Hand-over note after the visit

The customer supplies equipment to builders of laser welding lines, who set it into their own cells. They want a floor-mounted six-axis robot arm that carries a laser welding head, 300 a year.

**Work**
- It carries 50 kg, with the centre of mass up to 150 mm ahead of the tool face and 100 mm off its axis.
- It reaches 2,038 mm from the vertical turning axis to the wrist centre.
- Fixtures stand all round, so it must face any direction in a full circle. It must also reach over backwards without turning.
- Speed is at least 160°/s on the three main axes and 225°/s on the wrist axes, with ±0.1 mm repeatability.

**Given interfaces**
- The tool face follows ISO 9409-1-80-6-M8.
- The 18 kg welding head has a foot with four M8 threads at 130 × 88 mm and two 8 mm pin holes 130 mm apart.
- The head's driver, gas valves and fibre coupler (5.4 kg together) must ride on the arm.
- The customer's cabinet gives 200 V three-phase, about 5 kVA. Air and shielding gas come in 8 mm tube.

**Place and duty**
- The arm stands on a concrete floor, within 1.0 × 1.0 m including its sockets.
- Complete, it weighs at most 1,200 kg, because of the line builders' hoists.
- Lines run three shifts amid spatter and dust: IP54, and regreasing without dismantling.
- ISO 10218-1 applies, with mechanical stops on the main axes.

**Money and our shop**
- The works cost should stay near 32,000 euros without the welding head.
- We are a machine shop with a foundry. Our machining centre and lathe are too small for the largest pieces of such a machine. Those must go over the router and the jig grinder, where fine work is slow.
- Large sheet blanks don't fit the tumbler and are deburred by hand.

**Design reasoning**

## What 50 kg at two metres asks

1. **Reach.** I split the 2,038 mm into 320 mm from the swing axis to the shoulder, an 870 mm lower arm, and an upper arm of √(810² + 250²) = 848 mm. The tool face lies 200 mm beyond the wrist centre.

2. **Load cases.** At full stretch the payload's lever on the shoulder is 0.87 + 0.85 + √(0.35² + 0.10²) = 2.08 m, so it asks for 490 N × 2.08 m = 1,019 N m. I estimate another 2,330 N m for the arm's own weight. Weight beyond the shoulder is therefore the scarce thing.

| Axis | Needs | Rated / peak |
|---|---|---|
| Swing | about 700 kg m² to accelerate | 2,100 / 5,300 N m |
| Shoulder | about 3,350 N m | 3,360 / 8,500 N m |
| Elbow | about 880 N m | 1,380 / 3,450 N m |
| Roll | 178 N m for the payload | 245 / 670 N m |
| Bend | 178 N m for the payload | 230 / 365 N m |
| Twist | 490 N × 0.1 m = 49 N m | 150 / 280 N m |

The swing reaches 160°/s in about 0.4 s: 5,300 / 700 = 7.6 rad/s².

## Where the weight may sit

3. **An open chain of links.** A gantry over the same circle would be more than 4 m square, and the floor allows 1 m. A parallel link could move the elbow's drive down to the shoulder and save about 430 N m. But it locks before half a turn, and reaching over backwards needs the elbow's 286°. The elbow therefore carries its own motor.

4. **Wrist motors behind the elbow.** Three motors of 4.5 kg at the front of the forearm would add about 13.5 kg × 9.81 × 0.65 m = 86 N m at the shoulder, which has some 10 to spare. They sit at the rear and drive three concentric shafts.

5. **Iron below, aluminium above.** Base, turning head and lower arm are cast iron, the last two ductile. Elbow housing, forearm and the wrist's castings are A356. The forearm's weakest ring is 107 mm outside and 84 inside. The elbow's full peak gives 3,450 N m / 74,600 mm³ = 46 MPa there. The notch at the flange, fatigue and a blow on the elbow's stop are still to be worked out.

6. **Castings, not weldments.** At 300 a year the patterns pay, and cores give closed box sections without welding and straightening. This is the main choice made for the cost target.

## Joints that turn fast and stay tight

7. **Main axes.** Cycloidal reducers carry the tilting moments in their own bearings. Shoulder and elbow run at 150:1 with the motor on the axis; 178°/s means 178 / 6 × 150 = 4,450 rpm of the motors' 4,500.

8. **A hollow swing joint.** Cables round the outside of the 486 mm barrel would have to pay out π × 0.486 = 1.5 m for a full turn. Instead the reducer is hollow and the motor stands beside the axis. A 24:96 gear pair and 35:1 give 140:1.

9. **Wrist.** Each shaft has the same 1 kW, 4 N m motor and 40:48 spur pair. Strain-wave units follow: 80:1 for roll and bend, 50:1 for twist. Twist gets more torque than it needs, but one motor type costs less to buy and stock.

10. **Floating shafts.** Over 600 mm and 40 K, aluminium outgrows steel by 11 × 10⁻⁶ × 600 × 40 = 0.26 mm, which would upset the mitre gears' mesh. Short spindles in the wrist neck hold the first gears, and the long shafts slide in keyed couplings. Shims set the backlash in steps of 0.1 mm.

## Stopping, and a full circle

11. **Swing stop.** A fixed pin, 32 mm thick at 286 mm radius, against a 36 mm lug would stop the swing near 173°. A pin that slides 44 mm each way moves the stop to about 182°.

12. **Shoulder and elbow stops.** Urethane pads take the blow from 0.3° past the travel on. The shoulder's are laid out for 1.4 kJ in 22 mm, the elbow's for 0.5 kJ in 16 mm. At full stretch and 178°/s the payload alone brings the shoulder's ½ × 50 × (3.11 × 2.08)² = 1,050 J, and the arm more than the 350 J left. They must be laid out anew for payload, arm and the motor's rotor, and may need larger lugs. At the elbow the payload brings ½ × 50 × (3.11 × 1.21)² = 354 J, about 20 kg of wrist ½ × 20 × (3.11 × 0.85)² = 70 J, and the motor's rotor, with about 0.001 kg m² at 466 rad/s, ½ × 0.001 × 466² = 109 J. That makes 533 J before the rest of the upper arm is counted, so the elbow's pads must be laid out anew as well.

## Light, gas and current to the head

13. **Harness.** Nine lines lie in a 1.2 m loop in the base and rise through a 66 mm sleeve; half a turn twists them by 150° a metre. Trunks loop over shoulder and elbow to a junction block, which feeds the four upper motors.

14. **Head services.** Driver, valves and coupler ride in and on a sheet-steel box beside the elbow, where they don't load the wrist. A mast carries fibre, lead and water over to the head. An adapter joins the head's foot to the tool face.

## Making

- **Seven castings** (base, head, lower arm, elbow housing, forearm, wrist neck, wrist body): sand-cast with drafted walls, then machined where something fits. The three iron ones are roughed on the router, and their reducer seats are jig-ground, so I keep fine seats there few.
- **Motor plate, wrist cheek, gear cover, head adapter** (6061) and **stop guide** (C45): milled flat plates, with most features reached from two faces.
- **Shafts, spindles, couplings** (42CrMo4): turned, keyed and ground. **Cartridges, sleeve, spacer, tool flange, stop pin** (C45): turned from bar.
- **Eight spur gear designs** (16MnCr5): turned, broached, hobbed, carburised, ground. The teeth need run-out for the hob.
- **Floor plate** (S235): flame-cut. **Covers and connector panel** (DC01): laser-cut flat. **Box, lid** (DC01) and **shelf** (5052): laser-cut, brushed by hand, bent.
- **Mast and box feet** (6061): sawn bar, drilled. **Gaskets**: laser-cut. **Battery board**: etched and soldered.
- **Bought**: motors with brakes and absolute encoders, reducers, mitre gears, bearings, seals, stop pads, plugs, welding head.

## Assembly and service

1. Bolt the swing reducer to the base, lower the head on it, and draw it tight from below. Set this on the floor plate and close the connector panel.
2. Fit the swing motor, shoulder reducer, lower arm and shoulder motor.
3. On a bench, build elbow housing, reducer, roll tube, forearm and roll reducer. Slide in the inner shafts from the rear, then close the motor plate and fit the wrist motors.
4. Build the spindles into the neck and plug it on to the shafts. Add bend reducer, wrist body with its twist reducer, cheek, gears, cover and tool flange.
5. Join the upper arm to the lower arm, fit the elbow motor, then plugs and covers.
6. Add shelf, box, mast, adapter and head.

Each of the eight grease rooms has a nipple and an outlet. Gauge holes and drilled marks recover the zero position.

## Check against the brief

- **Payload 50 kg:** to be tested. The shoulder's continuous torque has almost no margin at full stretch, so the arm's 2,330 N m must be worked out from its final masses; if it grows, so must the motor. The roll reducer's bearing may see 2,350 N m in the worst combined move, against an assumed 2,800; its supplier must confirm that, or a larger unit goes in.
- **Reach:** met, 2,038 mm.
- **Full circle:** met for the arm alone, ±180°. The fibre and water lines from laser source and chiller to the box aren't in the model yet; their path must be laid out for the whole swing.
- **Over backwards:** met for the bare arm; the shoulder leans back 90°, and the wrist centre gets 870 + 848 − 320 = 1,398 mm behind the swing axis. With hoses on the head it is to be tested, and the controller must hold roll and twist within their slack.
- **Speed:** met by gearing: 180, 178 and 178°/s for the 160 asked, then 250, 250 and 360°/s for the 225.
- **Repeatability ±0.1 mm:** to be tested; there are no encoders on the output side.
- **Floor space:** met at the floor, 888 × 840 mm over the socket levers, within 1,000 × 1,000; the turning head swings out further above it.
- **Mass:** met, 1,045 kg complete of at most 1,200.
- **Tool face, head foot, carried devices, air and gas tubes:** met, with six M8 on an 80 mm circle; four screws at 130 × 88 mm and two 8 mm pins 130 mm apart; 1.8 + 1.4 + 2.2 = 5.4 kg on the arm; and two 8 mm inlets.
- **Supply:** the windings suit 200 V. The motors are rated at 12.2 kW together, so 5 kVA as an average is to be tested. Before that, the welding cycle's demand must be worked out; if it is higher, the ramps must be slower or the customer asked for more.
- **IP54 and three-shift duty:** to be tested.
- **Regreasing without dismantling:** to be tested. Every room has its ports, but those of the spur gears lie in a gap of about 33 mm between the wrist motors. If a grease gun can't get in, they must be piped outward.
- **ISO 10218-1 and mechanical stops:** not met yet. Stops are fitted on all three main axes, but the pads of shoulder and elbow are too weak; the strength of all three and conformity to the standard are to be tested. The swing stop is metal on metal and absorbs little at full speed. It needs buffers for ½ × 700 × 3.14² = 3,450 J and the motor's rotor, with pin, lug and guide worked out for their force. The guide must grow longer, for half a turn already takes (32 + 36) / 2 = 34 of the pin's 44 mm.
- **Cost:** not costed; the parts must be priced against the 32,000 euros before release. Castings, one wrist motor type, bought reducers and flat covers serve it.

Two further points are open: as drawn, the fibre bends to about 108 mm radius near the head, and other poses may bend it more; its maker must accept the tightest. If he won't, its loop must be widened, since a fibre that breaks under power can burn through its conduit. The box's wall sees an estimated 100 MPa at 1.5 g sideways, against a yield point of 140; fatigue at its holes isn't covered by that and must be calculated, and the wall thickened if need be.

The model that follows still has the bare swing stop, the weak pads on shoulder and elbow, and the tight fibre loop. I won't release it until all three stops are changed and the fibre's radius is settled.

design.py (build123d, millimetres) builds the pieces and their assembly, and ends with product, the parts list, where each made piece names the folder of its shop programs. Its other words: bodies: what moves as one, the first standing still; joins: how the copies of a body hold; joints: a tree, each at 0 in the pose drawn; stops: copies that meet at the end of a range; couples: gears, screws, belts and cables; followers: pushed along until they touch; cables: drawn only; order: each copy with the way it comes from, and how far; show: about six seconds of the product at work; stands: false if it is held, hung or bolted down; mounted: what a wall, door or bench holds; pushed: stays until it is moved on; yearly: how many are made in a year; spec: the ratings, loads, sizes and flows of such a product; drives: what moves each axis; tools: tool points with their payload. Part 1 of 6:

FILE: design.py
"""Six-axis laser welding robot: 50 kg payload, 2,038 mm to the wrist centre, with floor plate, elbow box and laser head."""

import math
from bisect import bisect
from functools import cache
from itertools import accumulate
from typing import NamedTuple

from build123d import *


# ---------------------------------------------------------------- ways to describe features

ORIGIN = Location()
ON_END = (Align.CENTER, Align.CENTER, Align.MIN)
FLIP = Rot(180, 0, 0)
PITCH = {3: 0.5, 4: 0.7, 5: 0.8, 6: 1, 8: 1.25, 10: 1.5, 12: 1.75, 16: 2, 20: 2.5}
TAP_DRILL = {3: 2.5, 4: 3.3, 5: 4.2, 6: 5, 8: 6.8, 10: 8.5, 12: 10.2, 16: 14, 20: 17.5}
DRILL_POINT = 118
LEAD_IN = 0.8  # chamfer at the mouth of every milled seat
EDGE = 0.5  # chamfer on turned edges
BREAK = 0.4  # on the rims of covers and of the castings' machined faces, where a hand meets them
PRESS = 0.01  # a shaft's oversize under a gear or a bearing's inner ring
SLIP = 0.04  # a spigot's undersize
PILOT_SLIP = 0.02  # the same on motors and on shafts that slide into hubs, in H7 bores
REDUCER_SLIP = 0.06  # the same on the large pilots of the cycloidal reducers: the mean play of H7/h7
KEY_SLIP = 0.1  # a pinion's keyway is so much wider: it goes on without a blow to the encoder, and the end screw clamps it
DIAMOND_PRESS = 0.02  # oversize of a diamond pin's p6 shank, in an H7 hole
DIAMOND_SLIP, DIAMOND_LAND, DIAMOND_FLANK = 0.1, 0.15, 30  # a diamond pin's head: undersize, lands as a share of the diameter, angle of the flanks
SHIM = 1  # after DIN 988, chosen at assembly in steps of 0.1
DRAFT = 1.5


def facing(origin, z, x):
    return Location(Plane(origin, x_dir=x, z_dir=z))


ALONG_X = facing((0, 0, 0), (1, 0, 0), (0, 0, 1))
ALONG_Y = facing((0, 0, 0), (0, 1, 0), (1, 0, 0))
FORWARD = facing((0, 0, 0), (-1, 0, 0), (0, 0, 1))
UPRIGHT = facing((0, 0, 0), (0, 1, 0), (0, 0, 1))  # sketch x is up, sketch y is rearward


def polar(radius, angle):
    return radius * math.cos(math.radians(angle)), radius * math.sin(math.radians(angle))


def radial(frame, angle, z=0):
    """Its z points away from the z of frame, and its x along it."""
    return frame * facing((0, 0, z), (*polar(1, angle), 0), (0, 0, 1))


def circle(pcd, count, start=0.0):
    return [polar(pcd / 2, start + 360 * k / count) for k in range(count)]


def corners(x, y, at=(0, 0)):
    return [(at[0] + a * x, at[1] + b * y) for a, b in ((1, 1), (-1, 1), (-1, -1), (1, -1))]


def steps(*lengths, start=0):
    """(diameter, z) points of a stepped profile from (diameter, z where it ends) pairs."""
    ends = [start, *(z for _, z in lengths)]
    return [(d, z) for (d, _), pair in zip(lengths, zip(ends, ends[1:])) for z in pair]


class Holes(NamedTuple):
    """Like holes along the z of frame. Their mouths lie at z and face +z (way 1) or -z (way -1)."""

    frame: Location
    z: float
    way: int
    spots: list
    d: float
    depth: float
    kind: str = "plain"  # or tapped, reamed
    through: bool = False
    sink: tuple = (0, 0)  # counterbore: diameter, depth
    deeper: float = 0  # the tap drill runs on so much further

    def places(self, lift=0.0):
        return [self.frame * Pos(x, y, self.z + self.way * lift) * (ORIGIN if self.way > 0 else FLIP) for x, y in self.spots]

    def seats(self, lift=0.0):
        """Where the screws' heads bear."""
        return self.places(lift - self.sink[1])

    @property
    def drilled(self):
        """Depth of the drill's full diameter."""
        return self.depth + (0 if self.through else {"tapped": 3 * PITCH.get(self.d, 0) + self.deeper, "reamed": 0.5, "plain": 0}[self.kind])

    @property
    def drill(self):
        return {"tapped": TAP_DRILL.get(self.d), "reamed": self.d - 0.2, "plain": self.d}[self.kind]


def grease_port(frame, z, wall):
    """Tapped at its mouth, and drilled on through the wall."""
    return Holes(frame, z, 1, [(0, 0)], 6, 8, "tapped", deeper=wall - 10)


def zero_mark(frame, z):
    """Each axis has a pair of these or of gauge holes, which stand in line in the home pose."""
    return Holes(frame, z, 1, [(0, 0)], 4, 2.5)


class Seat(NamedTuple):
    """A stepped bore: (diameter, depth) or, where something fits, (diameter, depth, True) with a lead-in."""

    frame: Location
    z: float
    way: int
    bores: list
    spot: tuple = (0, 0)

    @property
    def place(self):
        return self.frame * Pos(*self.spot, self.z) * (ORIGIN if self.way > 0 else FLIP)


class Rim(NamedTuple):
    """The outer edge of a round, machined face that looks along the z of place, and the arc of it that is broken."""

    place: Location
    d: float
    arc: tuple = (0, 360)


class Turned(NamedTuple):
    """A lathe piece: outside and inside as (diameter, z) points from z = 0 up."""

    outside: list
    inside: list = ()

    @property
    def length(self):
        return self.outside[-1][1]

    def section(self, edge=EDGE):
        """Its half section, with every square outer corner chamfered."""
        rim = [*self.outside, *(self.inside[::-1] or [(0, self.length), (0, 0)])]
        points = []
        for before, (d, z), after in zip(rim[-1:] + rim, rim, rim[1:] + rim[:1]):
            a, b = Vector((before[0] - d) / 2, before[1] - z), Vector((after[0] - d) / 2, after[1] - z)
            if d and abs(a.dot(b)) < 1e-6 and a.cross(b).Z < 0:
                size = min(edge, 0.4 * a.length, 0.4 * b.length)
                points += [(d + 2 * size * v.X, z + size * v.Y) for v in (a.normalized(), b.normalized())]
            else:
                points.append((d, z))
        return points


class Key(NamedTuple):
    """A parallel key after DIN 6885, and how deep it sits in the shaft."""

    width: float
    height: float
    length: float
    sunk: float

    def top(self, shaft):
        """From the axis to the floor of the hub's keyway."""
        return shaft / 2 + self.height - self.sunk + 0.2

    def place(self, shaft, z):
        return facing((shaft / 2 - self.sunk, 0, z), (1, 0, 0), (0, 0, 1))


class Pad(NamedTuple):
    """A stop pad of urethane, bonded to a steel plate. Its back is z = 0, and its y lies along the joint's axis."""

    long: float
    wide: float
    thick: float
    plate: float
    screw: int

    @property
    def bolts(self):
        return Holes(ORIGIN, self.thick, 1, [(0, way * 0.3 * self.wide) for way in (1, -1)], 1.1 * self.screw, self.thick, through=True, sink=(1.6 * self.screw + 1, self.thick - self.plate))

    def taps(self, seat):
        return Holes(seat, 0, 1, self.bolts.spots, self.screw, 2.2 * self.screw, "tapped")


class Spur(NamedTuple):
    """A spur gear: its teeth lie from z0 to z1 of the turned blank."""

    module: float
    teeth: int
    z0: float
    z1: float
    blank: Turned
    bore: float
    key: Key
    key_slip: float = 0


def outline(points):
    """A sketch through (x, y) or (x, y, corner radius) points."""
    with BuildSketch() as sketch:
        with BuildLine():
            Polyline(*[p[:2] for p in points], close=True)
        make_face()
        for x, y, radius in (p for p in points if len(p) > 2):
            fillet(sketch.vertices().sort_by_distance((x, y, 0))[0], radius)
    face = sketch.sketch.face()
    return Sketch([face if face.normal_at().Z > 0 else -face])


def turn(points, at=ORIGIN, mode=Mode.ADD):
    """Revolves (diameter, z) or (diameter, z, corner radius) points about the z of at."""
    half = at * Location(Plane.XZ) * outline([(p[0] / 2, *p[1:]) for p in points])
    return revolve(half, Axis(at.position, at.z_axis.direction), mode=mode)


def turn_ring(outer, inner, z0, z1, at=ORIGIN, mode=Mode.ADD):
    return turn([(inner, z0), (outer, z0), (outer, z1), (inner, z1)], at, mode)


def solid_of(points):
    with BuildPart() as tool:
        turn(points)
    return tool.part


def drill(*patterns):
    for holes in patterns:
        points = [(0, 0.2), (holes.d, 0.2)]
        if holes.sink[0]:
            points = [(0, 3), (holes.sink[0], 3), (holes.sink[0], -holes.sink[1]), (holes.d, -holes.sink[1])]
        if holes.through:
            points += [(holes.d, -holes.depth - 0.2), (0, -holes.depth - 0.2)]
        else:
            tip = holes.drilled + holes.drill / 2 / math.tan(math.radians(DRILL_POINT / 2))
            points += [*dict.fromkeys([(holes.d, -holes.depth), (holes.drill, -holes.depth), (holes.drill, -holes.drilled)]), (0, -tip)]
        tool = solid_of(points)
        add([place * tool for place in holes.places()], mode=Mode.SUBTRACT)


def bore(*seats):
    for seat in seats:
        points, top = [], 0
        for d, depth, *fits in seat.bores:
            points += [(d + 2 * LEAD_IN, -top), (d, -top - LEAD_IN), (d, -depth)] if fits else [(d, -top), (d, -depth)]
            top = depth
        turn([(0, 2), (points[0][0], 2), *points[0 if len(seat.bores[0]) > 2 else 1 :], (0, -top)], seat.place, Mode.SUBTRACT)


def break_rims(*rims):
    for place, d, (start, end) in rims:
        corner = outline([(d / 2 - 2 * BREAK, BREAK), (d / 2 + BREAK, BREAK), (d / 2 + BREAK, -2 * BREAK)])
        revolve(place * Rot(0, 0, start) * Location(Plane.XZ) * corner, Axis(place.position, place.z_axis.direction), end - start, mode=Mode.SUBTRACT)


def rim_of(part, plane):
    """The outer edges of the largest face that lies in a plane."""
    faces = part.faces().filter_by(plane).filter_by(lambda face: abs(plane.to_local_coords(face.center()).Z) < 0.01)
    return faces.sort_by(SortBy.AREA)[-1].outer_wire().edges()


SEAT_CUTTER = 18


def pad_seat(pad, seat):
    """The milled face that a stop pad lies on, with its tapped holes."""
    with BuildSketch() as way:
        SlotCenterToCenter(pad.long + SEAT_CUTTER, SEAT_CUTTER)
    extrude(seat * Pos(0, 0, SEAT_CUTTER / 2) * Location(Plane.XZ) * way.sketch, pad.wide / 2 + 1, both=True, mode=Mode.SUBTRACT)
    drill(pad.taps(seat))


def keyseat(key, shaft, z):
    with BuildSketch() as slot:
        SlotOverall(key.length, key.width)
    extrude(key.place(shaft, z) * slot.sketch, key.height + 4, mode=Mode.SUBTRACT)


def keyway(key, shaft, z0, z1, slip=0):
    with Locations((key.top(shaft) / 2, 0, z0)):
        Box(key.top(shaft), key.width + slip, z1 - z0, align=ON_END, mode=Mode.SUBTRACT)


def feather(key, shaft, z):
    """The key that a bought shaft comes with."""
    with BuildSketch() as slot:
        SlotOverall(key.length, key.width - SLIP)
    extrude(key.place(shaft, z) * slot.sketch, key.height)


PRESSURE_ANGLE, BACKLASH = 20, 0.06


def half_tooth(module, teeth, radius):
    """Half the angle that an involute tooth takes at that radius, in degrees."""
    pitch = module * teeth / 2
    involute = lambda r: (lambda a: math.tan(a) - a)(math.acos(min(1, pitch * math.cos(math.radians(PRESSURE_ANGLE)) / r)))
    return math.degrees((math.pi * module / 2 - BACKLASH) / 2 / pitch + involute(pitch) - involute(radius))


def tooth_gaps(module, teeth):
    """The gaps of a spur gear that has a tooth on +x."""
    pitch, half = module * teeth / 2, 180 / teeth
    root, foot, tip = pitch - 1.25 * module, pitch - 0.9 * module, pitch + 1.1 * module
    side = lambda r, way, less=0: polar(r, half + way * (half - half_tooth(module, teeth, r) - less))
    with BuildSketch() as gap:
        with BuildLine():
            for way in (1, -1):
                ThreePointArc(side(foot, way), side(pitch, way), side(tip, way))
            round_off = math.degrees(0.2 * module / root)
            Polyline(side(foot, 1), side(root, 1, round_off), side(root, -1, round_off), side(foot, -1))
            Polyline(side(tip, 1), polar(tip + module, half), side(tip, -1))
        make_face()
    return Sketch([Rot(0, 0, 2 * half * k) * gap.sketch.face() for k in range(teeth)])


def section(x, y0, y1, z0, z1, n, mid, slope):
    """A casting's outline across X: y0 to y1 wide at the parting mid, z0 to z1 high; n 2 is an ellipse, 6 nearly square."""
    y, half, edges = (y0 + y1) / 2, (y1 - y0) / 2, []
    for high in (z1 - mid, z0 - mid):
        lean = slope * abs(high)
        turns = [k * math.pi / 400 for k in range(401)]
        rise = [abs(math.sin(t)) ** (2 / n) if 0 < k < 400 else 0 for k, t in enumerate(turns)]
        fine = [Vector(x, y + (half - lean * r) * math.copysign(abs(math.cos(t)) ** (2 / n), math.cos(t)), mid + high * r) for t, r in zip(turns, rise)]
        run = [0, *accumulate((b - a).length for a, b in zip(fine, fine[1:]))]
        spots = [(bisect(run, s := run[-1] * k / 16) - 1, s) for k in range(1, 16)]
        points = [fine[0], *(fine[i] + (fine[i + 1] - fine[i]) * ((s - run[i]) / (run[i + 1] - run[i])) for i, s in spots), fine[-1]]
        ways = [Vector(0, -lean, way * high).normalized() * (run[-1] / 16) for way in (1, -1)]
        edges.append(Edge.make_spline(points, ways, parameters=list(range(17)), scale=False))
    return Wire(edges)


def even(rows, count):
    """Rows at even steps, on curves that pass through the given ones and never overshoot them."""
    spans = [b[0] - a[0] for a, b in zip(rows, rows[1:])]
    rates = [[(v - u) / h for u, v in zip(a, b)] for a, b, h in zip(rows, rows[1:], spans)]
    slopes = [rates[0], *([2 * p * q / (p + q) if p * q > 0 else 0 for p, q in zip(a, b)] for a, b in zip(rates, rates[1:])), rates[-1]]
    out = []
    for i in range(count):
        s, k = i * sum(spans) / (count - 1), 0
        while k < len(spans) - 1 and s > spans[k]:
            s, k = s - spans[k], k + 1
        t, h = s / spans[k], spans[k]
        out.append([(1 + 2 * t) * (1 - t) ** 2 * a + t * (1 - t) ** 2 * h * p + t * t * (3 - 2 * t) * b + t * t * (t - 1) * h * q for a, b, p, q in zip(rows[k], rows[k + 1], slopes[k], slopes[k + 1])])
    return out


def body(rows, at, parting=0, count=14):
    """A smooth, drafted solid along the x of at, through rows (x, y0, y1, z0, z1, n)."""
    return Solid.make_loft([at * section(*row, parting, math.tan(math.radians(2 * DRAFT))) for row in even(rows, count)])


# ---------------------------------------------------------------- axes

PLATE_T = 30
SHOULDER_AHEAD, SHOULDER_HIGH = 320, 680
LOWER_ARM, ELBOW_OFFSET, FOREARM, WRIST = 870, 250, 810, 200
POSE = {"swing": -35, "shoulder": 9.5, "elbow": -23, "roll": 55, "bend": 8, "twist": 55}  # from the home pose
RANGE = {"swing": (-180, 180), "shoulder": (-90, 135), "elbow": (-80, 206), "roll": (-360, 360), "bend": (-125, 125), "twist": (-360, 360)}

# Each link but the flange, whose z points forward, has -x forward, +z up and +y to the robot's right in the home pose.
HEAD = Pos(0, 0, PLATE_T)
BASE = HEAD * Rot(0, 0, -POSE["swing"])
LOWER = HEAD * Pos(-SHOULDER_AHEAD, 0, SHOULDER_HIGH) * Rot(0, -POSE["shoulder"], 0)
UPPER = LOWER * Pos(0, 0, LOWER_ARM) * Rot(0, POSE["elbow"], 0)
NECK = UPPER * Pos(-FOREARM, 0, ELBOW_OFFSET) * Rot(POSE["roll"], 0, 0)
FORK = NECK * Rot(0, -POSE["bend"], 0)
FLANGE = FORK * FORWARD * Pos(0, 0, WRIST) * Rot(0, 0, POSE["twist"])

SHOULDER_HUB = Pos(-SHOULDER_AHEAD, 0, SHOULDER_HIGH) * ALONG_Y  # on the head
ELBOW_HUB = Pos(0, 0, LOWER_ARM) * ALONG_Y  # on the lower arm
ROLL_AXIS = Pos(0, 0, ELBOW_OFFSET) * FORWARD  # on the upper arm; z runs from the elbow to the wrist

# ---------------------------------------------------------------- bought motors and reducers


class Motor(NamedTuple):
    """An AC servo motor. Its flange face is z = 0, the shaft points to +z and the sockets to +x."""

    name: str
    side: float
    length: float
    pilot: float
    pcd: float
    bolt: int
    shaft: float
    reach: float
    key: Key
    end_screw: int
    power_plug: int
    kg: float
    stator_share: float = 0.66  # of the room between the end shields

    @property
    def flange(self):
        return self.side / 10

    @property
    def across(self):
        """Across the flats of the eight-sided body, which clears the bolts' heads."""
        return self.pcd - 1.7 * self.bolt - 4

    @property
    def cap(self):
        return 0.17 * self.length

    def bolts(self, at=(0, 0)):
        return corners(self.pcd / 2**1.5, self.pcd / 2**1.5, at)

    def socket(self, which):
        """The foot of the power or the encoder socket."""
        x, z = (self.side / 2 + 6, -0.55 * self.length) if which == "power" else (0.3 * self.side + 6, self.cap / 2 - self.length)
        return facing((x, 0, z), (1, 0, 0), (0, 0, 1))


MOTOR_SHOULDER = 5  # the shaft's shoulder stands so far before the flange
SMALL_PLUG, SIGNAL_PLUG, ELBOW_PLUG, LARGE_PLUG, PLUG_THREAD = 16, 30, 40, 58, 8
OIL_SEAL_Z = (-1, 3)
MAIN_KEY, ELBOW_KEY, PINION_KEY = Key(10, 8, 45, 5), Key(8, 7, 45, 4), Key(6, 6, 25, 3.5)
# Robot-duty motors with short shafts, good for 4,500 rpm and 2.5 times their rated torque, the wrist's for three times.
# All are wound for 0.65 Nm/A, so that they induce 177 V at that speed.
SWING_MOTOR = Motor("AC servo motor 200 V 3 kW 19 Nm, 180 flange, with oil seal, 24 V brake and absolute encoder", 180, 200, 114.3, 200, 12, 35, 60, MAIN_KEY, 8, LARGE_PLUG, 19.5)
SHOULDER_MOTOR = Motor("AC servo motor 200 V 4.4 kW 28 Nm, 180 flange, with oil seal, 24 V brake and absolute encoder", 180, 265, 114.3, 200, 12, 35, 60, MAIN_KEY, 8, LARGE_PLUG, 26)
ELBOW_MOTOR = Motor("AC servo motor 200 V 1.8 kW 11.5 Nm, 130 flange, with oil seal, 24 V brake and absolute encoder", 130, 205, 110, 145, 8, 24, 60, ELBOW_KEY, 8, ELBOW_PLUG, 11)
WRIST_MOTOR = Motor("AC servo motor 200 V 1 kW 4 Nm, 80 flange, with oil seal, 24 V brake and absolute encoder", 80, 225, 70, 90, 6, 19, 40, PINION_KEY, 6, SMALL_PLUG, 4.5, stator_share=0.7)


class Cycloidal(NamedTuple):
    """A two-stage cycloidal reducer. The case's flange bears at z = 0, and the output faces +z."""

    name: str
    ratio: int
    flange: float
    flange_t: float
    spigot: float
    ring: float  # bore of the pin ring
    carrier: float
    case_spots: list
    case_bolt: int
    out_spots: list
    out_bolt: int
    crank_at: float
    crank: float
    sun: float
    centre: float
    first_crank: float
    kg: float

    def cranks(self):
        return [Pos(x, y) for x, y in circle(2 * self.crank_at, 3, self.first_crank)]

    @property
    def case_pin(self):
        return [(math.hypot(*self.case_spots[0]), 0)]

    @property
    def out_pin(self):
        """On one of the carrier's posts, between two screws."""
        return [polar(math.hypot(*self.out_spots[0]), self.first_crank + (70 if self is SWING_GEAR else 60))]


REDUCER_PIN, REDUCER_PIN_SUNK = (10, 24), 14  # one diamond pin clocks each case and each carrier


def pin_hole(frame, z, way, spots):
    return Holes(frame, z, way, spots, REDUCER_PIN[0], REDUCER_PIN_SUNK, "reamed")


CASE_TAIL, CASE_TOP, CARRIER_TAIL, CARRIER_FACE = -45, 58, -36, 70
SPIGOT_DEPTH, CARRIER_RECESS, MOTOR_BEHIND = 16, 6, 75
RING_PINS, ECCENTRIC, DISC_T, DISC_Z, MAIN_BEARING_Z, MAIN_BEARING_T, CRANK_GEAR_Z = 40, 1.5, 13, (-4, 10), (-28, 24), 22, (56, 68)
SEAL_Z, CARRIER_COLLAR = MAIN_BEARING_Z[1] + MAIN_BEARING_T + 3, 10
CORD, GROOVE_DEEP, GROOVE_WIDE = 3, 2.4, 4  # O-rings
SWING_MOTOR_ANGLE = 25
SWING_BOLTS = [polar(152, SWING_MOTOR_ANGLE + 60 + 120 * post + 20 * k) for post in range(3) for k in (-1, 0, 1)]
SWING_GEAR = Cycloidal("hollow cycloidal reducer 35:1, 3900 Nm, with centre gear", 35, 485, 35, 420, 374, 348, circle(453, 16, 11.25), 16, SWING_BOLTS, 16, 102, 40, 112, 116, SWING_MOTOR_ANGLE, 92)
SHOULDER_GEAR = Cycloidal("cycloidal reducer 150:1, 4900 Nm, with input gear", 150, 410, 30, 340, 290, 262, circle(388, 16, 11.25), 12, circle(226, 12, 15), 16, 60, 30, 36, 56, 0, 64)
ELBOW_GEAR = Cycloidal("cycloidal reducer 150:1, 2200 Nm, with input gear", 150, 325, 26, 270, 224, 200, circle(298, 12, 15), 10, circle(176, 12, 15), 12, 46, 24, 28, 44, 0, 39)


class Wave(NamedTuple):
    """A strain-wave unit with its own output bearing. The case bears at z = 0, and the output faces +z."""

    name: str
    ratio: int
    d: float
    length: float
    pilot: float
    neck: float
    cup: float
    output: float
    face: float
    case_spots: list
    case_bolt: int
    out_spots: list
    out_bolt: int
    kg: float


WAVE_PILOT, WAVE_SINK, WAVE_PORT_Z, OUTPUT_RECESS = 4, 7, 15, 3
ROLL_WAVE = Wave("hollow strain wave reducer size 40, 80:1, with crossed-roller bearing", 80, 156, 49, 120, 60, 112, 128, 57, circle(142, 8, 22.5), 6, circle(116, 6), 8, 5.4)
BEND_WAVE = Wave("flat strain wave reducer size 40, 80:1, shaft input, with crossed-roller bearing", 80, 126, 44, 70, 40, 98, 88, 48, circle(114, 12, 15), 5, circle(70, 8, 22.5), 8, 3.7)
TWIST_WAVE = BEND_WAVE._replace(name="flat strain wave reducer size 40, 50:1, shaft input, with crossed-roller bearing", ratio=50, case_spots=circle(114, 8, 22.5), out_spots=circle(64, 6, 15), out_bolt=6)

# Grease ports in the reducers' cases
SWING_OUTLET = grease_port(radial(ORIGIN, 90, 8), SWING_GEAR.flange / 2, (SWING_GEAR.flange - SWING_GEAR.ring) / 2)
ROLL_INLET, ROLL_OUTLET, WAVE_OUTLET = (grease_port(radial(ORIGIN, angle, WAVE_PORT_Z), wave.d / 2, (wave.d - wave.cup) / 2) for wave, angle in ((ROLL_WAVE, 90), (ROLL_WAVE, 180), (BEND_WAVE, 180)))
WAVE_PASSAGES = Holes(ORIGIN, -WAVE_PILOT, -1, circle(50, 3), 6, WAVE_PILOT + 5, through=True)  # from the mitre gears' room
ROLL_CASE_PIN, ROLL_OUT_PIN = [(69, 0)], [polar(55, 30)]  # dowels back up the screws against the roll's reversing torque

WASHERS = {8: (16, 8.4, 1.6), 10: (20, 10.5, 2)}  # ISO 7089, 300 HV
BEARINGS = {"6000": (10, 26, 8), "6001": (12, 28, 8), "6006": (30, 55, 13), "6206": (30, 62, 16), "6802": (15, 24, 5), "6818": (90, 115, 13), "6908": (40, 62, 12), "6909": (45, 68, 12)}  # ISO 15
HOUSING = {name: outer - (2 if outer > 30 else 1) * PRESS for name, (_, outer, _) in BEARINGS.items()}  # bores that take a pressed outer ring
# Radial shaft seals (shaft, seat, width): each way out of a greased gear room has one, on a ground track
GEAR_CASE_SEAL, HUB_SEAL, NECK_SEAL, TWIST_SEAL = (55, 70, 8), (40, 55, 7), (38, 62, 7), (16, 22, 3)

# ---------------------------------------------------------------- floor plate and base

PLATE_SIZE, PLATE_CORNER = (860, 840), 30
PLATE_BREAK = 1.5  # on the flame-cut rim
ANCHOR_SPOTS = [*corners(390, 222), (-390, 0), *corners(130, 372), *corners(320, 372)]
FOOT_SPOTS = [*corners(288, 206), *corners(230, 202)]
FOOT_DOWELS = [(-150, -228), (150, 228)]
PLATE_ANCHORS = Holes(ORIGIN, 0, 1, ANCHOR_SPOTS, 18, PLATE_T, through=True)
PLATE_JACKS = Holes(ORIGIN, 0, 1, corners(382, 372), 16, PLATE_T, "tapped", True)
PLATE_TAPS = Holes(ORIGIN, 0, 1, FOOT_SPOTS, 20, PLATE_T, "tapped", True)
PLATE_DOWELS = Holes(ORIGIN, 0, 1, FOOT_DOWELS, 12, 20, "reamed")

FOOT_T, BASE_TOP, BARREL_D, BOX_TOP, BOX_REAR, FRAME_TOP = 32, 200, 486, 235, 400, 280
FOOT = [(332, -255, 30), (332, 255, 30), (-335, 255, 55), (-335, 140, 70), (-262, 30, 90), (-262, -30, 90), (-335, -140, 70), (-335, -255, 55)]
BARREL = [(0, 8), (BARREL_D + 18, 8), (BARREL_D + 16, FOOT_T), (BARREL_D + 8, FOOT_T + 5), (BARREL_D, BASE_TOP), (0, BASE_TOP)]
CONNECTOR_BOX = [(140, -128), (372, -160), (372, 160), (140, 128)]
CONNECTOR_FRAME = [(358, -172, 8), (BOX_REAR + 12, -172), (BOX_REAR + 12, 172), (358, 172, 8)]
FRAME_RIB, FRAME_RIB_TOP, FRAME_RIB_SPOTS = (36, 14), 266, [(354, y) for y in (-135, -45, 45, 135)]
BASE_ROOM = [(0, 0), (440, 0), (440, 136), (424, 150), (424, BASE_TOP - SPIGOT_DEPTH - 1), (0, BASE_TOP - SPIGOT_DEPTH - 1)]
TUNNEL = [(150, 24), (BOX_REAR - 30, 24), (BOX_REAR - 22, 62), (BOX_REAR, 62), (BOX_REAR, 246), (BOX_REAR - 22, 246), (BOX_REAR - 30, 214), (332, 214), (324, 196), (270, 196), (262, 149), (150, 149)]
TUNNEL_WIDE = 240
BASE_SEAT = Seat(ORIGIN, BASE_TOP, 1, [(SWING_GEAR.spigot, SPIGOT_DEPTH + 2, True)])
BASE_RIM = Rim(BASE_SEAT.place, BARREL_D)
BASE_TAPS = Holes(ORIGIN, BASE_TOP, 1, SWING_GEAR.case_spots, 16, 28, "tapped")
BASE_BOLTS = Holes(ORIGIN, FOOT_T, 1, FOOT_SPOTS, 22, FOOT_T, through=True, sink=(42, 1.5))
BASE_DOWELS = Holes(ORIGIN, 0, -1, FOOT_DOWELS, 12, 21, "reamed")
BOLT_SLEEVE = (38, 21, 24)
BASE_PIN = pin_hole(ORIGIN, BASE_TOP, 1, SWING_GEAR.case_pin)
BASE_MARK = Holes(radial(ORIGIN, 90, BASE_TOP - 8), BARREL_D / 2 + 0.5, 1, [(0, 0)], 4, 3)

# Swing stop: a lug on the head pushes a pin to either end of its guide, 2 degrees past half a turn each way
SWING_STOP_R, STOP_TRAVEL, STOP_PLAY = 286, 44, 0.4
STOP_PIN, STOP_FOOT, STOP_LUG = (32, 48), (44, 8), (36, 298)  # diameter and height of pin and foot; width and reach of the lug
GUIDE_AT, GUIDE_T, GUIDE = Pos(SWING_STOP_R, 0, BOX_TOP + 3), 24, [(x, y, 8) for x, y in corners(30, 104)]
GUIDE_BOLTS = Holes(ORIGIN, GUIDE_T, 1, corners(14, 86), 13.5, GUIDE_T, through=True, sink=(20, 12.5))
BASE_GUIDE_TAPS = Holes(GUIDE_AT, 0, 1, GUIDE_BOLTS.spots, 12, 27, "tapped")

PANEL_AXIS = facing((BOX_REAR, 0, 154), (1, 0, 0), (0, 1, 0))  # sketch x is across, sketch y is up
PANEL_SIZE, PANEL_R, PANEL_T, GASKET_T, GASKET_WINDOW = (304, 228), 10, 4, 1.5, (TUNNEL_WIDE, 184)
PANEL_SPOTS = [*corners(138, 102), (138, 0), (-138, 0)]
BASE_PANEL_TAPS = Holes(PANEL_AXIS, 0, 1, PANEL_SPOTS, 6, 14, "tapped")
EARTH_WALL = [Vector(x, 0, z) for x, z in TUNNEL[-3:-1]]  # inside the base, facing the panel
BASE_EARTH_TAP = Holes(facing(sum(EARTH_WALL, Vector()) / 2, (EARTH_WALL[1] - EARTH_WALL[0]).cross(Vector(0, 1, 0)), (0, 1, 0)), 0, 1, [(-64, 0)], 6, 14, "tapped")
# From its clamp the harness lies in a free loop round the base's room, 1.2 m to the grommet on the sleeve: the swing twists it by 150 degrees a metre
LOOP_BEND, LOOP_HIGH, LOOP_ROUND, LOOP_EXIT, EYE_STUD, EYE_WIDE = 76, 70, 195, 60, 13, 20
LOOP_R = LOOP_BEND * (1 + 2**0.5)
LOOP_END = Vector(polar(LOOP_R + LOOP_BEND, LOOP_EXIT - 90)) + (EYE_WIDE / 2, LOOP_BEND)
BASE_CLAMP_TAP = Holes(ORIGIN, 0, -1, [(LOOP_END.X, LOOP_END.Y)], 8, TUNNEL[0][1], "tapped", True)
PANEL_HOLES = Holes(ORIGIN, PANEL_T, 1, PANEL_SPOTS, 6.6, PANEL_T, through=True)
SOCKET_PITCH, LEVER_WIDE = 68, 57  # Han 24 B bulkhead housings, 57 wide over their two locking levers: two for power and one for signals
SOCKET_SPOTS, SOCKET_WINDOW, SOCKET_BOLTS = [(-31 + k * SOCKET_PITCH, 8) for k in (-1, 0, 1)], (35, 108), (16, 65)
PANEL_SOCKET_TAPS = Holes(ORIGIN, PANEL_T, 1, [p for at in SOCKET_SPOTS for p in corners(*SOCKET_BOLTS, at)], 4, PANEL_T, "tapped", True)
PANEL_AIR_HOLE = Holes(ORIGIN, PANEL_T, 1, [(96, -32), (96, -66)], 12.5, PANEL_T, through=True)  # air and shielding gas
BOARD_AT, BOARD_SIZE, BOARD_T, BOARD_R, SPACER_LONG = (88, 46), (80, 56), 1.6, 3, 10
BOARD_HOLES = Holes(ORIGIN, BOARD_T, 1, corners(35, 23), 3.2, BOARD_T, through=True)
HOLDER_AT, HOLDER_SIZE, HOLDER_SCREWS, CELL, CELL_PITCH = (30, -70), (84, 38, 13), [(-36, 0), (36, 0)], (14.5, 50.5), 17
PANEL_BOARD_TAPS = Holes(ORIGIN, PANEL_T, 1, [*((BOARD_AT[0] + v, BOARD_AT[1] + u) for u, v in BOARD_HOLES.spots), *((HOLDER_AT[0] + u, HOLDER_AT[1] + v) for u, v in HOLDER_SCREWS)], 3, PANEL_T, "tapped", True)

# ---------------------------------------------------------------- turning head

SWING_FACE = BASE_TOP + CARRIER_FACE
DISC_FOOT = SWING_FACE - CARRIER_RECESS
DISC = [(0, DISC_FOOT), (BARREL_D, DISC_FOOT), (BARREL_D, 332, 24), (90, 346), (0, 347)]
SWING_MODULE, SWING_TEETH = 2.5, (24, 96)
SWING_MOTOR_AT, SWING_MOTOR_Z = polar(SWING_MODULE * sum(SWING_TEETH) / 2, SWING_MOTOR_ANGLE), 360
MOTOR_PAD = [(34, 0), (56, -44, 40), (216, -44, 40), (241, 0), (238, 118, 50), (212, 168, 40), (39, 168, 30)]
MOTOR_PAD_FOOT = 305
CENTRE_GEAR_Z, GEAR_ROOM_D, GEAR_ROOM_TOP = (286, 310), 256, 315
PINION_ROOM = [(0, 278), (150, 278, 6), (146, 338, 8), (74, 346), (74, SWING_MOTOR_Z - 2), (0, SWING_MOTOR_Z - 2)]
SKIRT_ROOM = [(366, DISC_FOOT), (452, DISC_FOOT), (446, 312, 10), (356, 312, 10), (356, 284)]
BRACKET = [(272, -232, -70, -66, 66, 3), (305, -288, -52, -118, 122, 3.5), (345, -322, -48, -132, 135, 4), (430, -384, -44, -112, 100, 4.5), (505, -446, -50, -82, 70, 4.5), (570, -470, -70, -52, 42, 4), (640, -440, -122, -20, 20, 3)]
BRACKET_ROOM = [(346, -292, -74, -92, 110, 4), (430, -356, -68, -72, 76, 4), (505, -400, -74, -48, 46, 4), (560, -400, -96, -30, 24, 3)]
BRACKET_WINDOW_AT, BRACKET_WINDOW_D = (-205, 400), 84  # core hole on the far side
CHANNEL, CHANNEL_D = ((-318, -108, 560), (-178, -160, 372)), 96
SHOULDER_CASE_Y = 30
SHOULDER_MOTOR_Y = SHOULDER_CASE_Y - MOTOR_BEHIND
SHOULDER_RING_D, RECESS_D, RECESS_RIM = 432, 272, -85
SHOULDER_RING = [(0, RECESS_RIM), (322, RECESS_RIM, 10), (366, -22, 20), (368, -7), (SHOULDER_RING_D - 2, -6, 3), (SHOULDER_RING_D, 0), (SHOULDER_RING_D - 2, SHOULDER_CASE_Y), (0, SHOULDER_CASE_Y)]
RECESS = [(0, SHOULDER_MOTOR_Y), (RECESS_D, SHOULDER_MOTOR_Y, 6), (RECESS_D + 14, RECESS_RIM - 1), (RECESS_D + 18, -150), (0, -150)]
SHOULDER_FACE_D = SHOULDER_GEAR.flange + 14
# Hard stops just past each end of the range: a cast lug on the lower arm meets the shoulder's pads, and another carries the elbow's
# The shoulder's pad takes 1.4 kJ in 22 mm (5.2 degrees), the elbow's 0.5 kJ in 16 mm (5 degrees), and the arms are clear over that way.
SHOULDER_PAD, ELBOW_PAD, OVERRUN = Pad(60, 54, 50, 6, 6), Pad(30, 56, 36, 4, 5), 0.3
SHOULDER_STOP_R, SHOULDER_STOP_Y, LUG_HALF = 240, 63, 7.5  # middle of the pad, and half the lug's angle
SHOULDER_STOPS = [(SHOULDER_HUB * Rot(0, 0, -90 - end - way * (OVERRUN + LUG_HALF)), way) for end, way in zip(RANGE["shoulder"], (-1, 1))]
SHOULDER_PAD_SEATS = [stop * facing((SHOULDER_STOP_R, -way * SHOULDER_PAD.thick, SHOULDER_STOP_Y), (0, way, 0), (1, 0, 0)) for stop, way in SHOULDER_STOPS]
STOP_BOSS = [(207, 43), (275, 43), (274, 66, 10), (186, 126, 6)]  # behind each pad: along the lug's face, and away from it
STOP_EAR, STOP_EAR_Y = [(200, -34), (281, 40, 14), (278, 69, 12), (172, 140)], (-5, 27)  # carries a stop's boss
STOP_ROOM = corners(50, 48, (SHOULDER_STOP_R, 0))  # keeps the bracket's skin away from pad and lug
GAUGE_D, MARK_PAD_D, MARK_PAD_T = 6, 26, 20  # zero-mark pads: in the home pose a gauge pin passes through the ring's into the arm's
SHOULDER_MARK, ELBOW_MARK = (224, -102), (182, 90)  # radius and angle
MARK_PLATE = (13, 20, 0.5)  # bonded round each gauge hole
HEAD_GAUGE = Holes(SHOULDER_HUB, MARK_PAD_T, 1, [polar(*SHOULDER_MARK)], GAUGE_D, MARK_PAD_T, "reamed", True)
HEAD_MARK = zero_mark(radial(ORIGIN, 90, DISC_FOOT + 8), BARREL_D / 2)
SWING_LUG = [(-232, DISC_FOOT + 2), (-STOP_LUG[1], DISC_FOOT + 2, 5), (-STOP_LUG[1], 326), (-232, 326)]

CENTRE_BEARING_Z = GEAR_ROOM_TOP + 1
SLEEVE_D, SLEEVE_BORE, SLEEVE_FLANGE, SLEEVE_TOP = 76, 66, (108, 6), 348
HEAD_RECESS = Seat(ORIGIN, DISC_FOOT, -1, [(SWING_GEAR.carrier, CARRIER_RECESS, True)])
HEAD_CENTRE = Seat(ORIGIN, GEAR_ROOM_TOP, -1, [(BEARINGS["6818"][1], 14, True), (104, 16), (SLEEVE_D, SWING_MOTOR_Z - GEAR_ROOM_TOP + 4, True)])
HEAD_TAPS = Holes(ORIGIN, SWING_FACE, -1, SWING_BOLTS, 16, 28, "tapped")
HEAD_MOTOR_SEAT = Seat(ORIGIN, SWING_MOTOR_Z, 1, [(SWING_MOTOR.pilot, 6, True)], SWING_MOTOR_AT)
HEAD_MOTOR_TAPS = Holes(ORIGIN, SWING_MOTOR_Z, 1, SWING_MOTOR.bolts(SWING_MOTOR_AT), 12, 20, "tapped")
HEAD_CASE_SEAT = Seat(SHOULDER_HUB, SHOULDER_CASE_Y, 1, [(SHOULDER_GEAR.spigot, SPIGOT_DEPTH, True)])
HEAD_CASE_TAPS = Holes(SHOULDER_HUB, SHOULDER_CASE_Y, 1, SHOULDER_GEAR.case_spots, 12, 24, "tapped", deeper=17)
DISC_RIM, SHOULDER_RIM = Rim(HEAD_RECESS.place, BARREL_D), Rim(HEAD_CASE_SEAT.place, SHOULDER_RING[-2][0], (-240, 18))  # the ring's runs from stop to stop
PILOT_LAND = 8
HEAD_PILOT = Seat(SHOULDER_HUB, SHOULDER_MOTOR_Y, -1, [(SHOULDER_MOTOR.pilot, PILOT_LAND + 1, True)])
HEAD_PILOT_TAPS = Holes(SHOULDER_HUB, SHOULDER_MOTOR_Y, -1, SHOULDER_MOTOR.bolts(), 12, 20, "tapped", deeper=-1)
HEAD_PINS = [pin_hole(ORIGIN, SWING_FACE, -1, SWING_GEAR.out_pin), pin_hole(SHOULDER_HUB, SHOULDER_CASE_Y, 1, SHOULDER_GEAR.case_pin)]
SHOULDER_FLOOR, ELBOW_FLOOR, HUB_GUTTER = CASE_TAIL + 3, CASE_TAIL - 2, CASE_TAIL - 5  # the grease rooms' floors cover the motors' tapped holes
# Grease inlets
HEAD_GREASE = Holes(ORIGIN, 341, 1, [(66, -87)], 6, 27, "tapped", True, (18, 2))
SHOULDER_GREASE = Holes(SHOULDER_HUB, SHOULDER_MOTOR_Y, -1, [(-28, -108)], 6, MOTOR_BEHIND + SHOULDER_FLOOR, "tapped", True)
HARNESS_EYE, HOSE_EYE = (74, 62, 72), (36, 22, 24)  # outside, bore, height of the centre
HEAD_CLAMP_TAPS = Holes(ORIGIN, 335, 1, [polar(208, angle) for angle in (-100, -30, 100, 125)], 8, 23, "tapped", True)  # hold the casting on the mill's table
HEAD_EYE_TAPS = Holes(ORIGIN, 339, 1, [(-10, 140), (-22, -138)], 8, 18, "tapped", sink=(18, 2))

# ---------------------------------------------------------------- lower arm

ELBOW_CASE_Y = 50
SHOULDER_OUT_Y, ELBOW_OUT_Y = SHOULDER_CASE_Y + CARRIER_FACE, ELBOW_CASE_Y + CARRIER_FACE
ARM_PARTING, ARM_OUTER, HUB_PLATE, HUB_BORES = 176, 256, 30, (328, 288)
ARM_HUBS = [(ALONG_Y, 380, SHOULDER_OUT_Y, SHOULDER_GEAR), (ELBOW_HUB, 332, ELBOW_OUT_Y, ELBOW_GEAR)]
BEAM = [(70, -150, 150, 104, 246, 7), (190, -118, 118, 100, 248, 7), (260, -108, 108, 99, 248, 7), (400, -106, 106, 100, 246, 7), (450, -106, 106, 119, 245, 7), (560, -105, 105, 125, 244, 7), (660, -106, 106, 122, 244, 7), (730, -120, 120, 121, 244, 7), (805, -134, 134, 123, 244, 7)]
BEAM_ROOM = [(110, -80, 80, 136, 228, 5), (200, -92, 92, 132, 232, 5), (270, -92, 92, 115, 232, 5), (390, -90, 90, 116, 231, 5), (450, -90, 90, 135, 230, 5), (560, -89, 89, 140, 229, 5), (660, -90, 90, 140, 229, 5), (720, -88, 88, 153, 228, 5), (790, -78, 78, 156, 226, 5)]
GATE_PAD, GATE_PAD_TOP = (44, 40), LOWER_ARM + 169  # takes the casting's gate, and is milled flat
CORE_HOLES, CORE_HOLE_D = (308, 572), 70
SHOULDER_LUG = [polar(SHOULDER_STOP_R + out * SHOULDER_PAD.long / 2, side * LUG_HALF - 90) for out, side in corners(1, 1)]
# The elbow's two pads sit on one lug. They meet the gear case's milled rear face, and a boss under the case
WRIST_MOTORS_AT, MOTOR_PLATE_T, NOSE_AT = 60, 16, 256  # along the forearm, from the elbow
CASE_AT = WRIST_MOTORS_AT + MOTOR_PLATE_T
ELBOW_STOP_Y, ELBOW_STOP_ANGLE = 84, 42
ELBOW_STOP_FACES = [Rot(0, ELBOW_STOP_ANGLE, 0) * facing((-187, ELBOW_STOP_Y, 0), (0, 0, -1), (-1, 0, 0)), facing((-CASE_AT, ELBOW_STOP_Y, 179), (1, 0, 0), (0, 0, 1))]  # on the upper arm
ELBOW_PAD_SEATS = [Pos(0, 0, LOWER_ARM) * Rot(0, end + way * OVERRUN, 0) * face * Pos(0, 0, ELBOW_PAD.thick) * FLIP for end, way, face in zip(RANGE["elbow"], (-1, 1), ELBOW_STOP_FACES)]
ELBOW_LUG = [polar(*point) for point in ((168, 101), (201, 103.5), (207, 118), (208, 133), (173, 131.5), (169, 117))]
ARM_STOP_LUGS = [(ALONG_Y, SHOULDER_LUG, SHOULDER_STOP_Y - SHOULDER_PAD.wide / 2, SHOULDER_OUT_Y), (ELBOW_HUB, ELBOW_LUG, ELBOW_STOP_Y - ELBOW_PAD.wide / 2, ELBOW_OUT_Y - 8)]  # hub, outline, tip, root
ARM_BOSSES = [(ELBOW_HUB, polar(200, 52), 132, 62), (ELBOW_HUB, polar(190, 145), 114, 54), (ALONG_Y, (112, -212), 112, 42)]  # hub, spot, near face, diameter
ARM_SEATS = [Seat(hub, out - CARRIER_RECESS, -1, [(gear.carrier, CARRIER_RECESS, True)]) for hub, _, out, gear in ARM_HUBS]
ARM_BOLTS = [Holes(hub, out + HUB_PLATE, 1, gear.out_spots, gear.out_bolt + 1.5, HUB_PLATE, through=True) for hub, _, out, gear in ARM_HUBS]
ARM_COVER_TAPS = [Holes(hub, ARM_OUTER, 1, circle(d - 30, 6), 5, 10, "tapped") for hub, d, _, _ in ARM_HUBS]
# Old grease leaves on each reducer's output side: from a crank gear's pocket into the hub's plate, and out at its rim
DRAIN_ANGLES, DRAIN_PLUG = (120, 240), (12, 10)
ARM_DRAINS = [Holes(hub, out, -1, [polar(1.5 * gear.crank_at, angle)], 8, HUB_PLATE / 2 + 6) for (hub, _, out, gear), angle in zip(ARM_HUBS, DRAIN_ANGLES)]
ARM_OUTLETS = [Holes(radial(hub, angle, out + HUB_PLATE / 2), d / 2 - 1, 1, [(0, 0)], DRAIN_PLUG[0], 14, "tapped", deeper=d / 2 - 22 - 1.5 * gear.crank_at) for (hub, d, out, gear), angle in zip(ARM_HUBS, DRAIN_ANGLES)]
ARM_EARTH_TAP = Holes(ELBOW_HUB, ELBOW_OUT_Y + HUB_PLATE, 1, [(88, 0)], 6, 14, "tapped")
ARM_PINS = [pin_hole(hub, out, -1, gear.out_pin) for hub, _, out, gear in ARM_HUBS]
ARM_GAUGES = [Holes(hub, out - CARRIER_RECESS, -1, [polar(*mark)], GAUGE_D, 10, "reamed") for (hub, _, out, _), mark in zip(ARM_HUBS, (SHOULDER_MARK, ELBOW_MARK))]
ARM_CLAMP_TAPS = [Holes(hub, out + HUB_PLATE, 1, [(0, way * math.hypot(*gear.out_spots[0]))], 8, 16, "tapped") for (hub, _, out, gear), way in zip(ARM_HUBS, (-1, 1))]
COVER_T, COVER_D, GROMMET_HOLE = 2.5, [d - 14 for _, d, _, _ in ARM_HUBS], 54
COVER_HOLES = [Holes(ORIGIN, COVER_T, 1, taps.spots, 5.5, COVER_T, through=True) for taps in ARM_COVER_TAPS]

# ---------------------------------------------------------------- upper arm

ELBOW_MOTOR_Y = ELBOW_CASE_Y - MOTOR_BEHIND
ELBOW_RING_D, ELBOW_PAD_D = 336, 190
ELBOW_RING = [(0, ELBOW_MOTOR_Y), (ELBOW_PAD_D, ELBOW_MOTOR_Y), (ELBOW_PAD_D + 10, ELBOW_MOTOR_Y + 5), (280, -13, 30), (296, -5), (ELBOW_RING_D, -4, 3), (ELBOW_RING_D + 2, 0), (ELBOW_RING_D, ELBOW_CASE_Y), (0, ELBOW_CASE_Y)]
ELBOW_RIB, ELBOW_RIB_Y = [(x, z, 5) for x, z in corners(36, 7, (-42, 111))], -32  # above the motor
CASE_AXIS = facing((0, 0, 0), (0, 1, 0), (-1, 0, 0))
GEAR_CASE = [(CASE_AT, 156, 352, -96, 112, 6), (150, 156, 351, -96, 112, 6), (188, 163, 341, -89, 99, 4), (226, 175, 325, -76, 77, 2.4), (NOSE_AT, 177, 323, -73, 73, 2)]
# The neck between ring and gear case, as two halves from the parting: outline and height.
WEB_TOP = [(250, 206), (250, 230), (CASE_AT + 8, 230), (CASE_AT + 8, 169), (CASE_AT - 6, 155, 14), (54, 157), (50, 80)]
WEBS = [([(95, 51), *WEB_TOP], -54), ([(157, 58), (141, 97, 50), *WEB_TOP], 47)]
WEB_BLEND = [(0, ELBOW_MOTOR_Y + 2), (ELBOW_PAD_D + 14, ELBOW_MOTOR_Y + 2), (ELBOW_RING_D - 20, -56), (0, -56)]
WEB_ROOM, WEB_ROOM_Y = [(108, 225), (146, 225), (146, 146, 20), (118, 110, 10), (94, 128, 10), (108, 156, 20)], (-26, 20)  # makes the neck a box
ELBOW_STOP_BOSS = [(CASE_AT - 5, 200), (CASE_AT - 5, 160), polar(173, 55), polar(172, ELBOW_STOP_ANGLE), polar(208, ELBOW_STOP_ANGLE), (140, 200)]  # on the far side
BOSS_ROOM, BOSS_ROOM_Y = [(108, 225), (132, 225), (132, 154, 10), (108, 154, 10)], 84  # cores the boss out
PLATE_FACE_FOOT = 159  # the motor plate's face is milled from here up
SHELF_PAD_AT, SHELF_PAD_SIZE, SHELF_Y = (134, 284), (100, 84), -106
SHELF_PAD = [(x, z, 12) for x, z in corners(SHELF_PAD_SIZE[0] / 2, SHELF_PAD_SIZE[1] / 2, SHELF_PAD_AT)]
WRIST_MODULE, WRIST_TEETH = 1.5, (40, 48)

WRIST_MOTOR_SPOTS = [polar(WRIST_MODULE * sum(WRIST_TEETH) / 2, angle) for angle in (90, -45, -135)]  # roll, bend, twist
CHAMBER_END, CHAMBER_D, LOBE_D, NOSE_ROOM_D = WRIST_MOTORS_AT + 92, 84, 70, 92
ROLL_BEARING_AT = WRIST_MOTORS_AT + 112
ROLL_BEARING_END = ROLL_BEARING_AT + BEARINGS["6909"][2]
FOREARM_SPIGOT, FOREARM_SPOTS, FOREARM_DOWEL = (100, 10), circle(124, 8, 22.5), [(62, 0)]
PLATE_SPOTS, PLATE_DOWEL_SPOTS = [(0, -80), (80, 8), (56, 90), (-60, 38), (-70, 2)], [(54, 40), (-72, 22)]
ELBOW_CASE_SEAT = Seat(ALONG_Y, ELBOW_CASE_Y, 1, [(ELBOW_GEAR.spigot, SPIGOT_DEPTH, True)])
ELBOW_RIM = Rim(ELBOW_CASE_SEAT.place, ELBOW_RING_D, (-100, 212))  # the gear case covers the rest
ELBOW_CASE_TAPS = Holes(ALONG_Y, ELBOW_CASE_Y, 1, ELBOW_GEAR.case_spots, 10, 22, "tapped")
ELBOW_PILOT = Seat(ALONG_Y, ELBOW_MOTOR_Y, -1, [(ELBOW_MOTOR.pilot, PILOT_LAND + 1, True)])
ELBOW_PILOT_TAPS = Holes(ALONG_Y, ELBOW_MOTOR_Y, -1, ELBOW_MOTOR.bolts(), 8, 19, "tapped")
ELBOW_GREASE = Holes(ALONG_Y, ELBOW_MOTOR_Y, -1, [(0, 80)], 6, MOTOR_BEHIND + ELBOW_FLOOR, "tapped", True)
SHELF_TAPS = Holes(CASE_AXIS, SHELF_Y, -1, corners(36, 28, SHELF_PAD_AT), 8, 18.5, "tapped", deeper=-1.5)
NOSE_SEAT = Seat(ROLL_AXIS, NOSE_AT, 1, [(FOREARM_SPIGOT[0], FOREARM_SPIGOT[1] + 1, True)])
ROLL_BEARING_SEAT = Seat(ROLL_AXIS, ROLL_BEARING_AT + 20, 1, [(HOUSING["6909"], 20, True), (64, 34)])
CASE_SEAL_SEAT = Seat(ROLL_AXIS, CHAMBER_END, -1, [(GEAR_CASE_SEAL[1], GEAR_CASE_SEAL[2] + 1, True)])
NOSE_TAPS = Holes(ROLL_AXIS, NOSE_AT, 1, FOREARM_SPOTS, 8, 23, "tapped")
NOSE_DOWEL = Holes(ROLL_AXIS, NOSE_AT, 1, FOREARM_DOWEL, 6, 10, "reamed")
CASE_PLATE_TAPS = Holes(ROLL_AXIS, CASE_AT, -1, PLATE_SPOTS, 8, 20, "tapped")
CASE_DOWELS = Holes(ROLL_AXIS, CASE_AT, -1, PLATE_DOWEL_SPOTS, 6, 10, "reamed")
ELBOW_EYE_TAP = Holes(facing((-179, 10, 135), (-1, 0, -1), (0, 1, 0)), 0, 1, [(0, 0)], 8, 18, "tapped")
ELBOW_PIN = pin_hole(ALONG_Y, ELBOW_CASE_Y, 1, ELBOW_GEAR.case_pin)
ELBOW_GAUGE = Holes(ALONG_Y, MARK_PAD_T, 1, [polar(*ELBOW_MARK)], GAUGE_D, MARK_PAD_T, "reamed", True)
TRUNK_PAD_D, TRUNK_TAP = 26, Holes(CASE_AXIS, 92, 1, [(226, ELBOW_OFFSET)], 8, 16, "tapped")

MOTOR_PLATE = [(-87, -94, 14), (172, -94, 18), (172, -20, 18), (140, 108, 24), (-50, 108, 6), (-50, 50, 9), (-81, 50, 6), (-87, -4, 20)]  # notched for the elbow's stop pad
MOTOR_PLATE_SEATS = [Seat(ORIGIN, 0, -1, [(WRIST_MOTOR.pilot, MOTOR_PLATE_T + 1, True)], spot) for spot in WRIST_MOTOR_SPOTS]
MOTOR_PLATE_TAPS = Holes(ORIGIN, 0, -1, [p for spot in WRIST_MOTOR_SPOTS for p in WRIST_MOTOR.bolts(spot)], 6, MOTOR_PLATE_T, "tapped", True)
MOTOR_PLATE_BOLTS = Holes(ORIGIN, 0, -1, PLATE_SPOTS, 9, MOTOR_PLATE_T, through=True, sink=(15, 8.5))
MOTOR_PLATE_DOWELS = Holes(ORIGIN, MOTOR_PLATE_T, 1, PLATE_DOWEL_SPOTS, 6, 9, "reamed")
MOTOR_PLATE_BEARING = Seat(ORIGIN, MOTOR_PLATE_T, 1, [(HOUSING["6001"], 8, True), (22, 9.5)])
MOTOR_PLATE_GREASE = Holes(ORIGIN, 0, -1, [(-28, 12), (28, 12)], 6, MOTOR_PLATE_T, "tapped", True)
MOTOR_PLATE_EARTH_TAP = Holes(ORIGIN, MOTOR_PLATE_T, 1, [(128, -8)], 6, MOTOR_PLATE_T, "tapped", True)
JUNCTION_AT, JUNCTION_SIZE, JUNCTION_SPOTS, JUNCTION_PITCH = (96, 56), (100, 110, 70), [(-17, -22), (17, 22)], 34
MOTOR_PLATE_JUNCTION_TAPS = Holes(ORIGIN, 0, -1, [(JUNCTION_AT[0] + x, JUNCTION_AT[1] + y) for x, y in JUNCTION_SPOTS], 5, MOTOR_PLATE_T, "tapped", True)

NECK_FLANGE, NECK_FLANGE_D, NECK_SPIGOT = (135, 150), 146, (80, 3.5)  # behind the wrist centre
ROLL_WAVE_AT = FOREARM - NECK_FLANGE[1] - ROLL_WAVE.face
FOREARM_FLANGE, FOREARM_RELIEF, BELL_D = (142, 18), (107, 10), 166
FOREARM_LONG = ROLL_WAVE_AT - NOSE_AT
FOREARM_SKIN = [(FOREARM_FLANGE[0], 0), FOREARM_FLANGE, (110, FOREARM_FLANGE[1]), (110, 196, 12), (120, 202, 6), (120, 234, 6), (110, 240, 4), (110, 246, 10), (BELL_D - 2, 282, 40), (BELL_D, FOREARM_LONG)]
FOREARM_PAD_WIDE, FOREARM_PADS = 26, [*((angle, 24, 54, 62) for angle in (0, 90, 180, 270)), (0, 204, 218, 64), (0, 226, 240, 65), (180, 194, 226, 64)]  # angle, from, to, height over the axis
FOREARM_ROOM = [(84, -FOREARM_SPIGOT[1]), (84, 30), (88, 40), (88, 250), (132, 290), (132, 306), (110, 322), (110, FOREARM_LONG)]
FOREARM_SEAT = Seat(ORIGIN, FOREARM_LONG, 1, [(ROLL_WAVE.pilot, WAVE_PILOT + 2, True)])
FOREARM_RIMS = [Rim(FLIP, FOREARM_FLANGE[0]), Rim(Pos(0, 0, FOREARM_FLANGE[1]), FOREARM_FLANGE[0]), Rim(FOREARM_SEAT.place, BELL_D)]
FOREARM_BOLTS = Holes(ORIGIN, FOREARM_FLANGE[1], 1, FOREARM_SPOTS, 9, FOREARM_FLANGE[1], through=True)
FOREARM_PIN = Holes(ORIGIN, 0, -1, FOREARM_DOWEL, 6, 9, "reamed")
FOREARM_TAPS = Holes(ORIGIN, FOREARM_LONG, 1, ROLL_WAVE.case_spots, 6, 15, "tapped")
FOREARM_WAVE_PIN = pin_hole(ORIGIN, FOREARM_LONG, 1, ROLL_CASE_PIN)
FOREARM_MARK = zero_mark(radial(ORIGIN, 0, FOREARM_LONG - 6), BELL_D / 2)

# ---------------------------------------------------------------- wrist

BEND_WAVE_AT, BARREL_FLANGE, BARREL_END, WRIST_BARREL_D, NECK_D = 44, 24, 43, 96, (78, 99)
WRIST_BARREL = [(0, -BARREL_END), (WRIST_BARREL_D, -BARREL_END), (WRIST_BARREL_D, BARREL_FLANGE - 8, 4), (BEND_WAVE.d, BARREL_FLANGE, 3), (BEND_WAVE.d, BEND_WAVE_AT), (0, BEND_WAVE_AT)]
NECK_SKIN = [(0, 0), (NECK_D[0], 0), (NECK_D[0], 62, 60), (NECK_D[1], 122, 30), (NECK_D[1], NECK_FLANGE[0]), (NECK_FLANGE_D, NECK_FLANGE[0]), (NECK_FLANGE_D, NECK_FLANGE[1]), (0, NECK_FLANGE[1])]
NECK_RELIEF = (96, 10)


class Mitre(NamedTuple):
    """A bought mitre gear; its apex is the origin, and the hub's back lies at z = mounting."""

    module: float
    teeth: int
    face: float
    mounting: float
    hub: float
    bore: float
    key: Key

    @property
    def set_screw(self):
        """The mouth of the tapped hole in its hub."""
        return facing((0, self.hub / 2, self.module * self.teeth / 2 + 7), (0, 1, 0), (0, 0, 1))

    @property
    def shoulder(self):
        """Behind the shim that sets its backlash."""
        return self.mounting + SHIM


SET_SCREW_LONG = 5
SMALL_KEY, TUBE_KEY, ROLL_KEY = Key(4, 4, 10, 2.5), Key(5, 3, 12, 1.9), Key(8, 5, 16, 3.1)  # the two flat ones after DIN 6885-3
BEND_MITRE, TWIST_MITRE = Mitre(2, 26, 10, 44, 36, 25, TUBE_KEY), Mitre(1.5, 20, 6, 26, 22, 12, SMALL_KEY)
NECK_REAR = NECK_FLANGE[1] + NECK_SPIGOT[1]
NECK_BORE = Seat(ALONG_X, NECK_REAR, 1, [(BEARINGS["6206"][1], NECK_REAR - BEND_MITRE.shoulder, True), (56, NECK_REAR - 4)])
NECK_BOLTS = Holes(ALONG_X, NECK_FLANGE[0], -1, ROLL_WAVE.out_spots, 9, NECK_FLANGE[1] - NECK_FLANGE[0], through=True)
NECK_PIN = Holes(FORWARD, -NECK_FLANGE[1], -1, ROLL_OUT_PIN, REDUCER_PIN[0], NECK_BOLTS.depth, "reamed", True)
NECK_WAVE_SEAT = Seat(ALONG_Y, BEND_WAVE_AT, 1, [(BEND_WAVE.pilot, WAVE_PILOT + 1, True), (58, BEND_WAVE_AT + 22)])
NECK_WAVE_TAPS = Holes(ALONG_Y, BEND_WAVE_AT, 1, BEND_WAVE.case_spots, 5, 10, "tapped")
CARTRIDGE_D, CARTRIDGE_FLANGE, CARTRIDGE_END, CARTRIDGE_SPOTS = 40, (60, 6), 78, circle(51, 4, 45)
NECK_CARTRIDGE_SEAT = Seat(ALONG_Y, -BARREL_END, -1, [(CARTRIDGE_D, 24, True)])
NECK_CARTRIDGE_TAPS = Holes(ALONG_Y, -BARREL_END, -1, CARTRIDGE_SPOTS, 4, 10, "tapped")
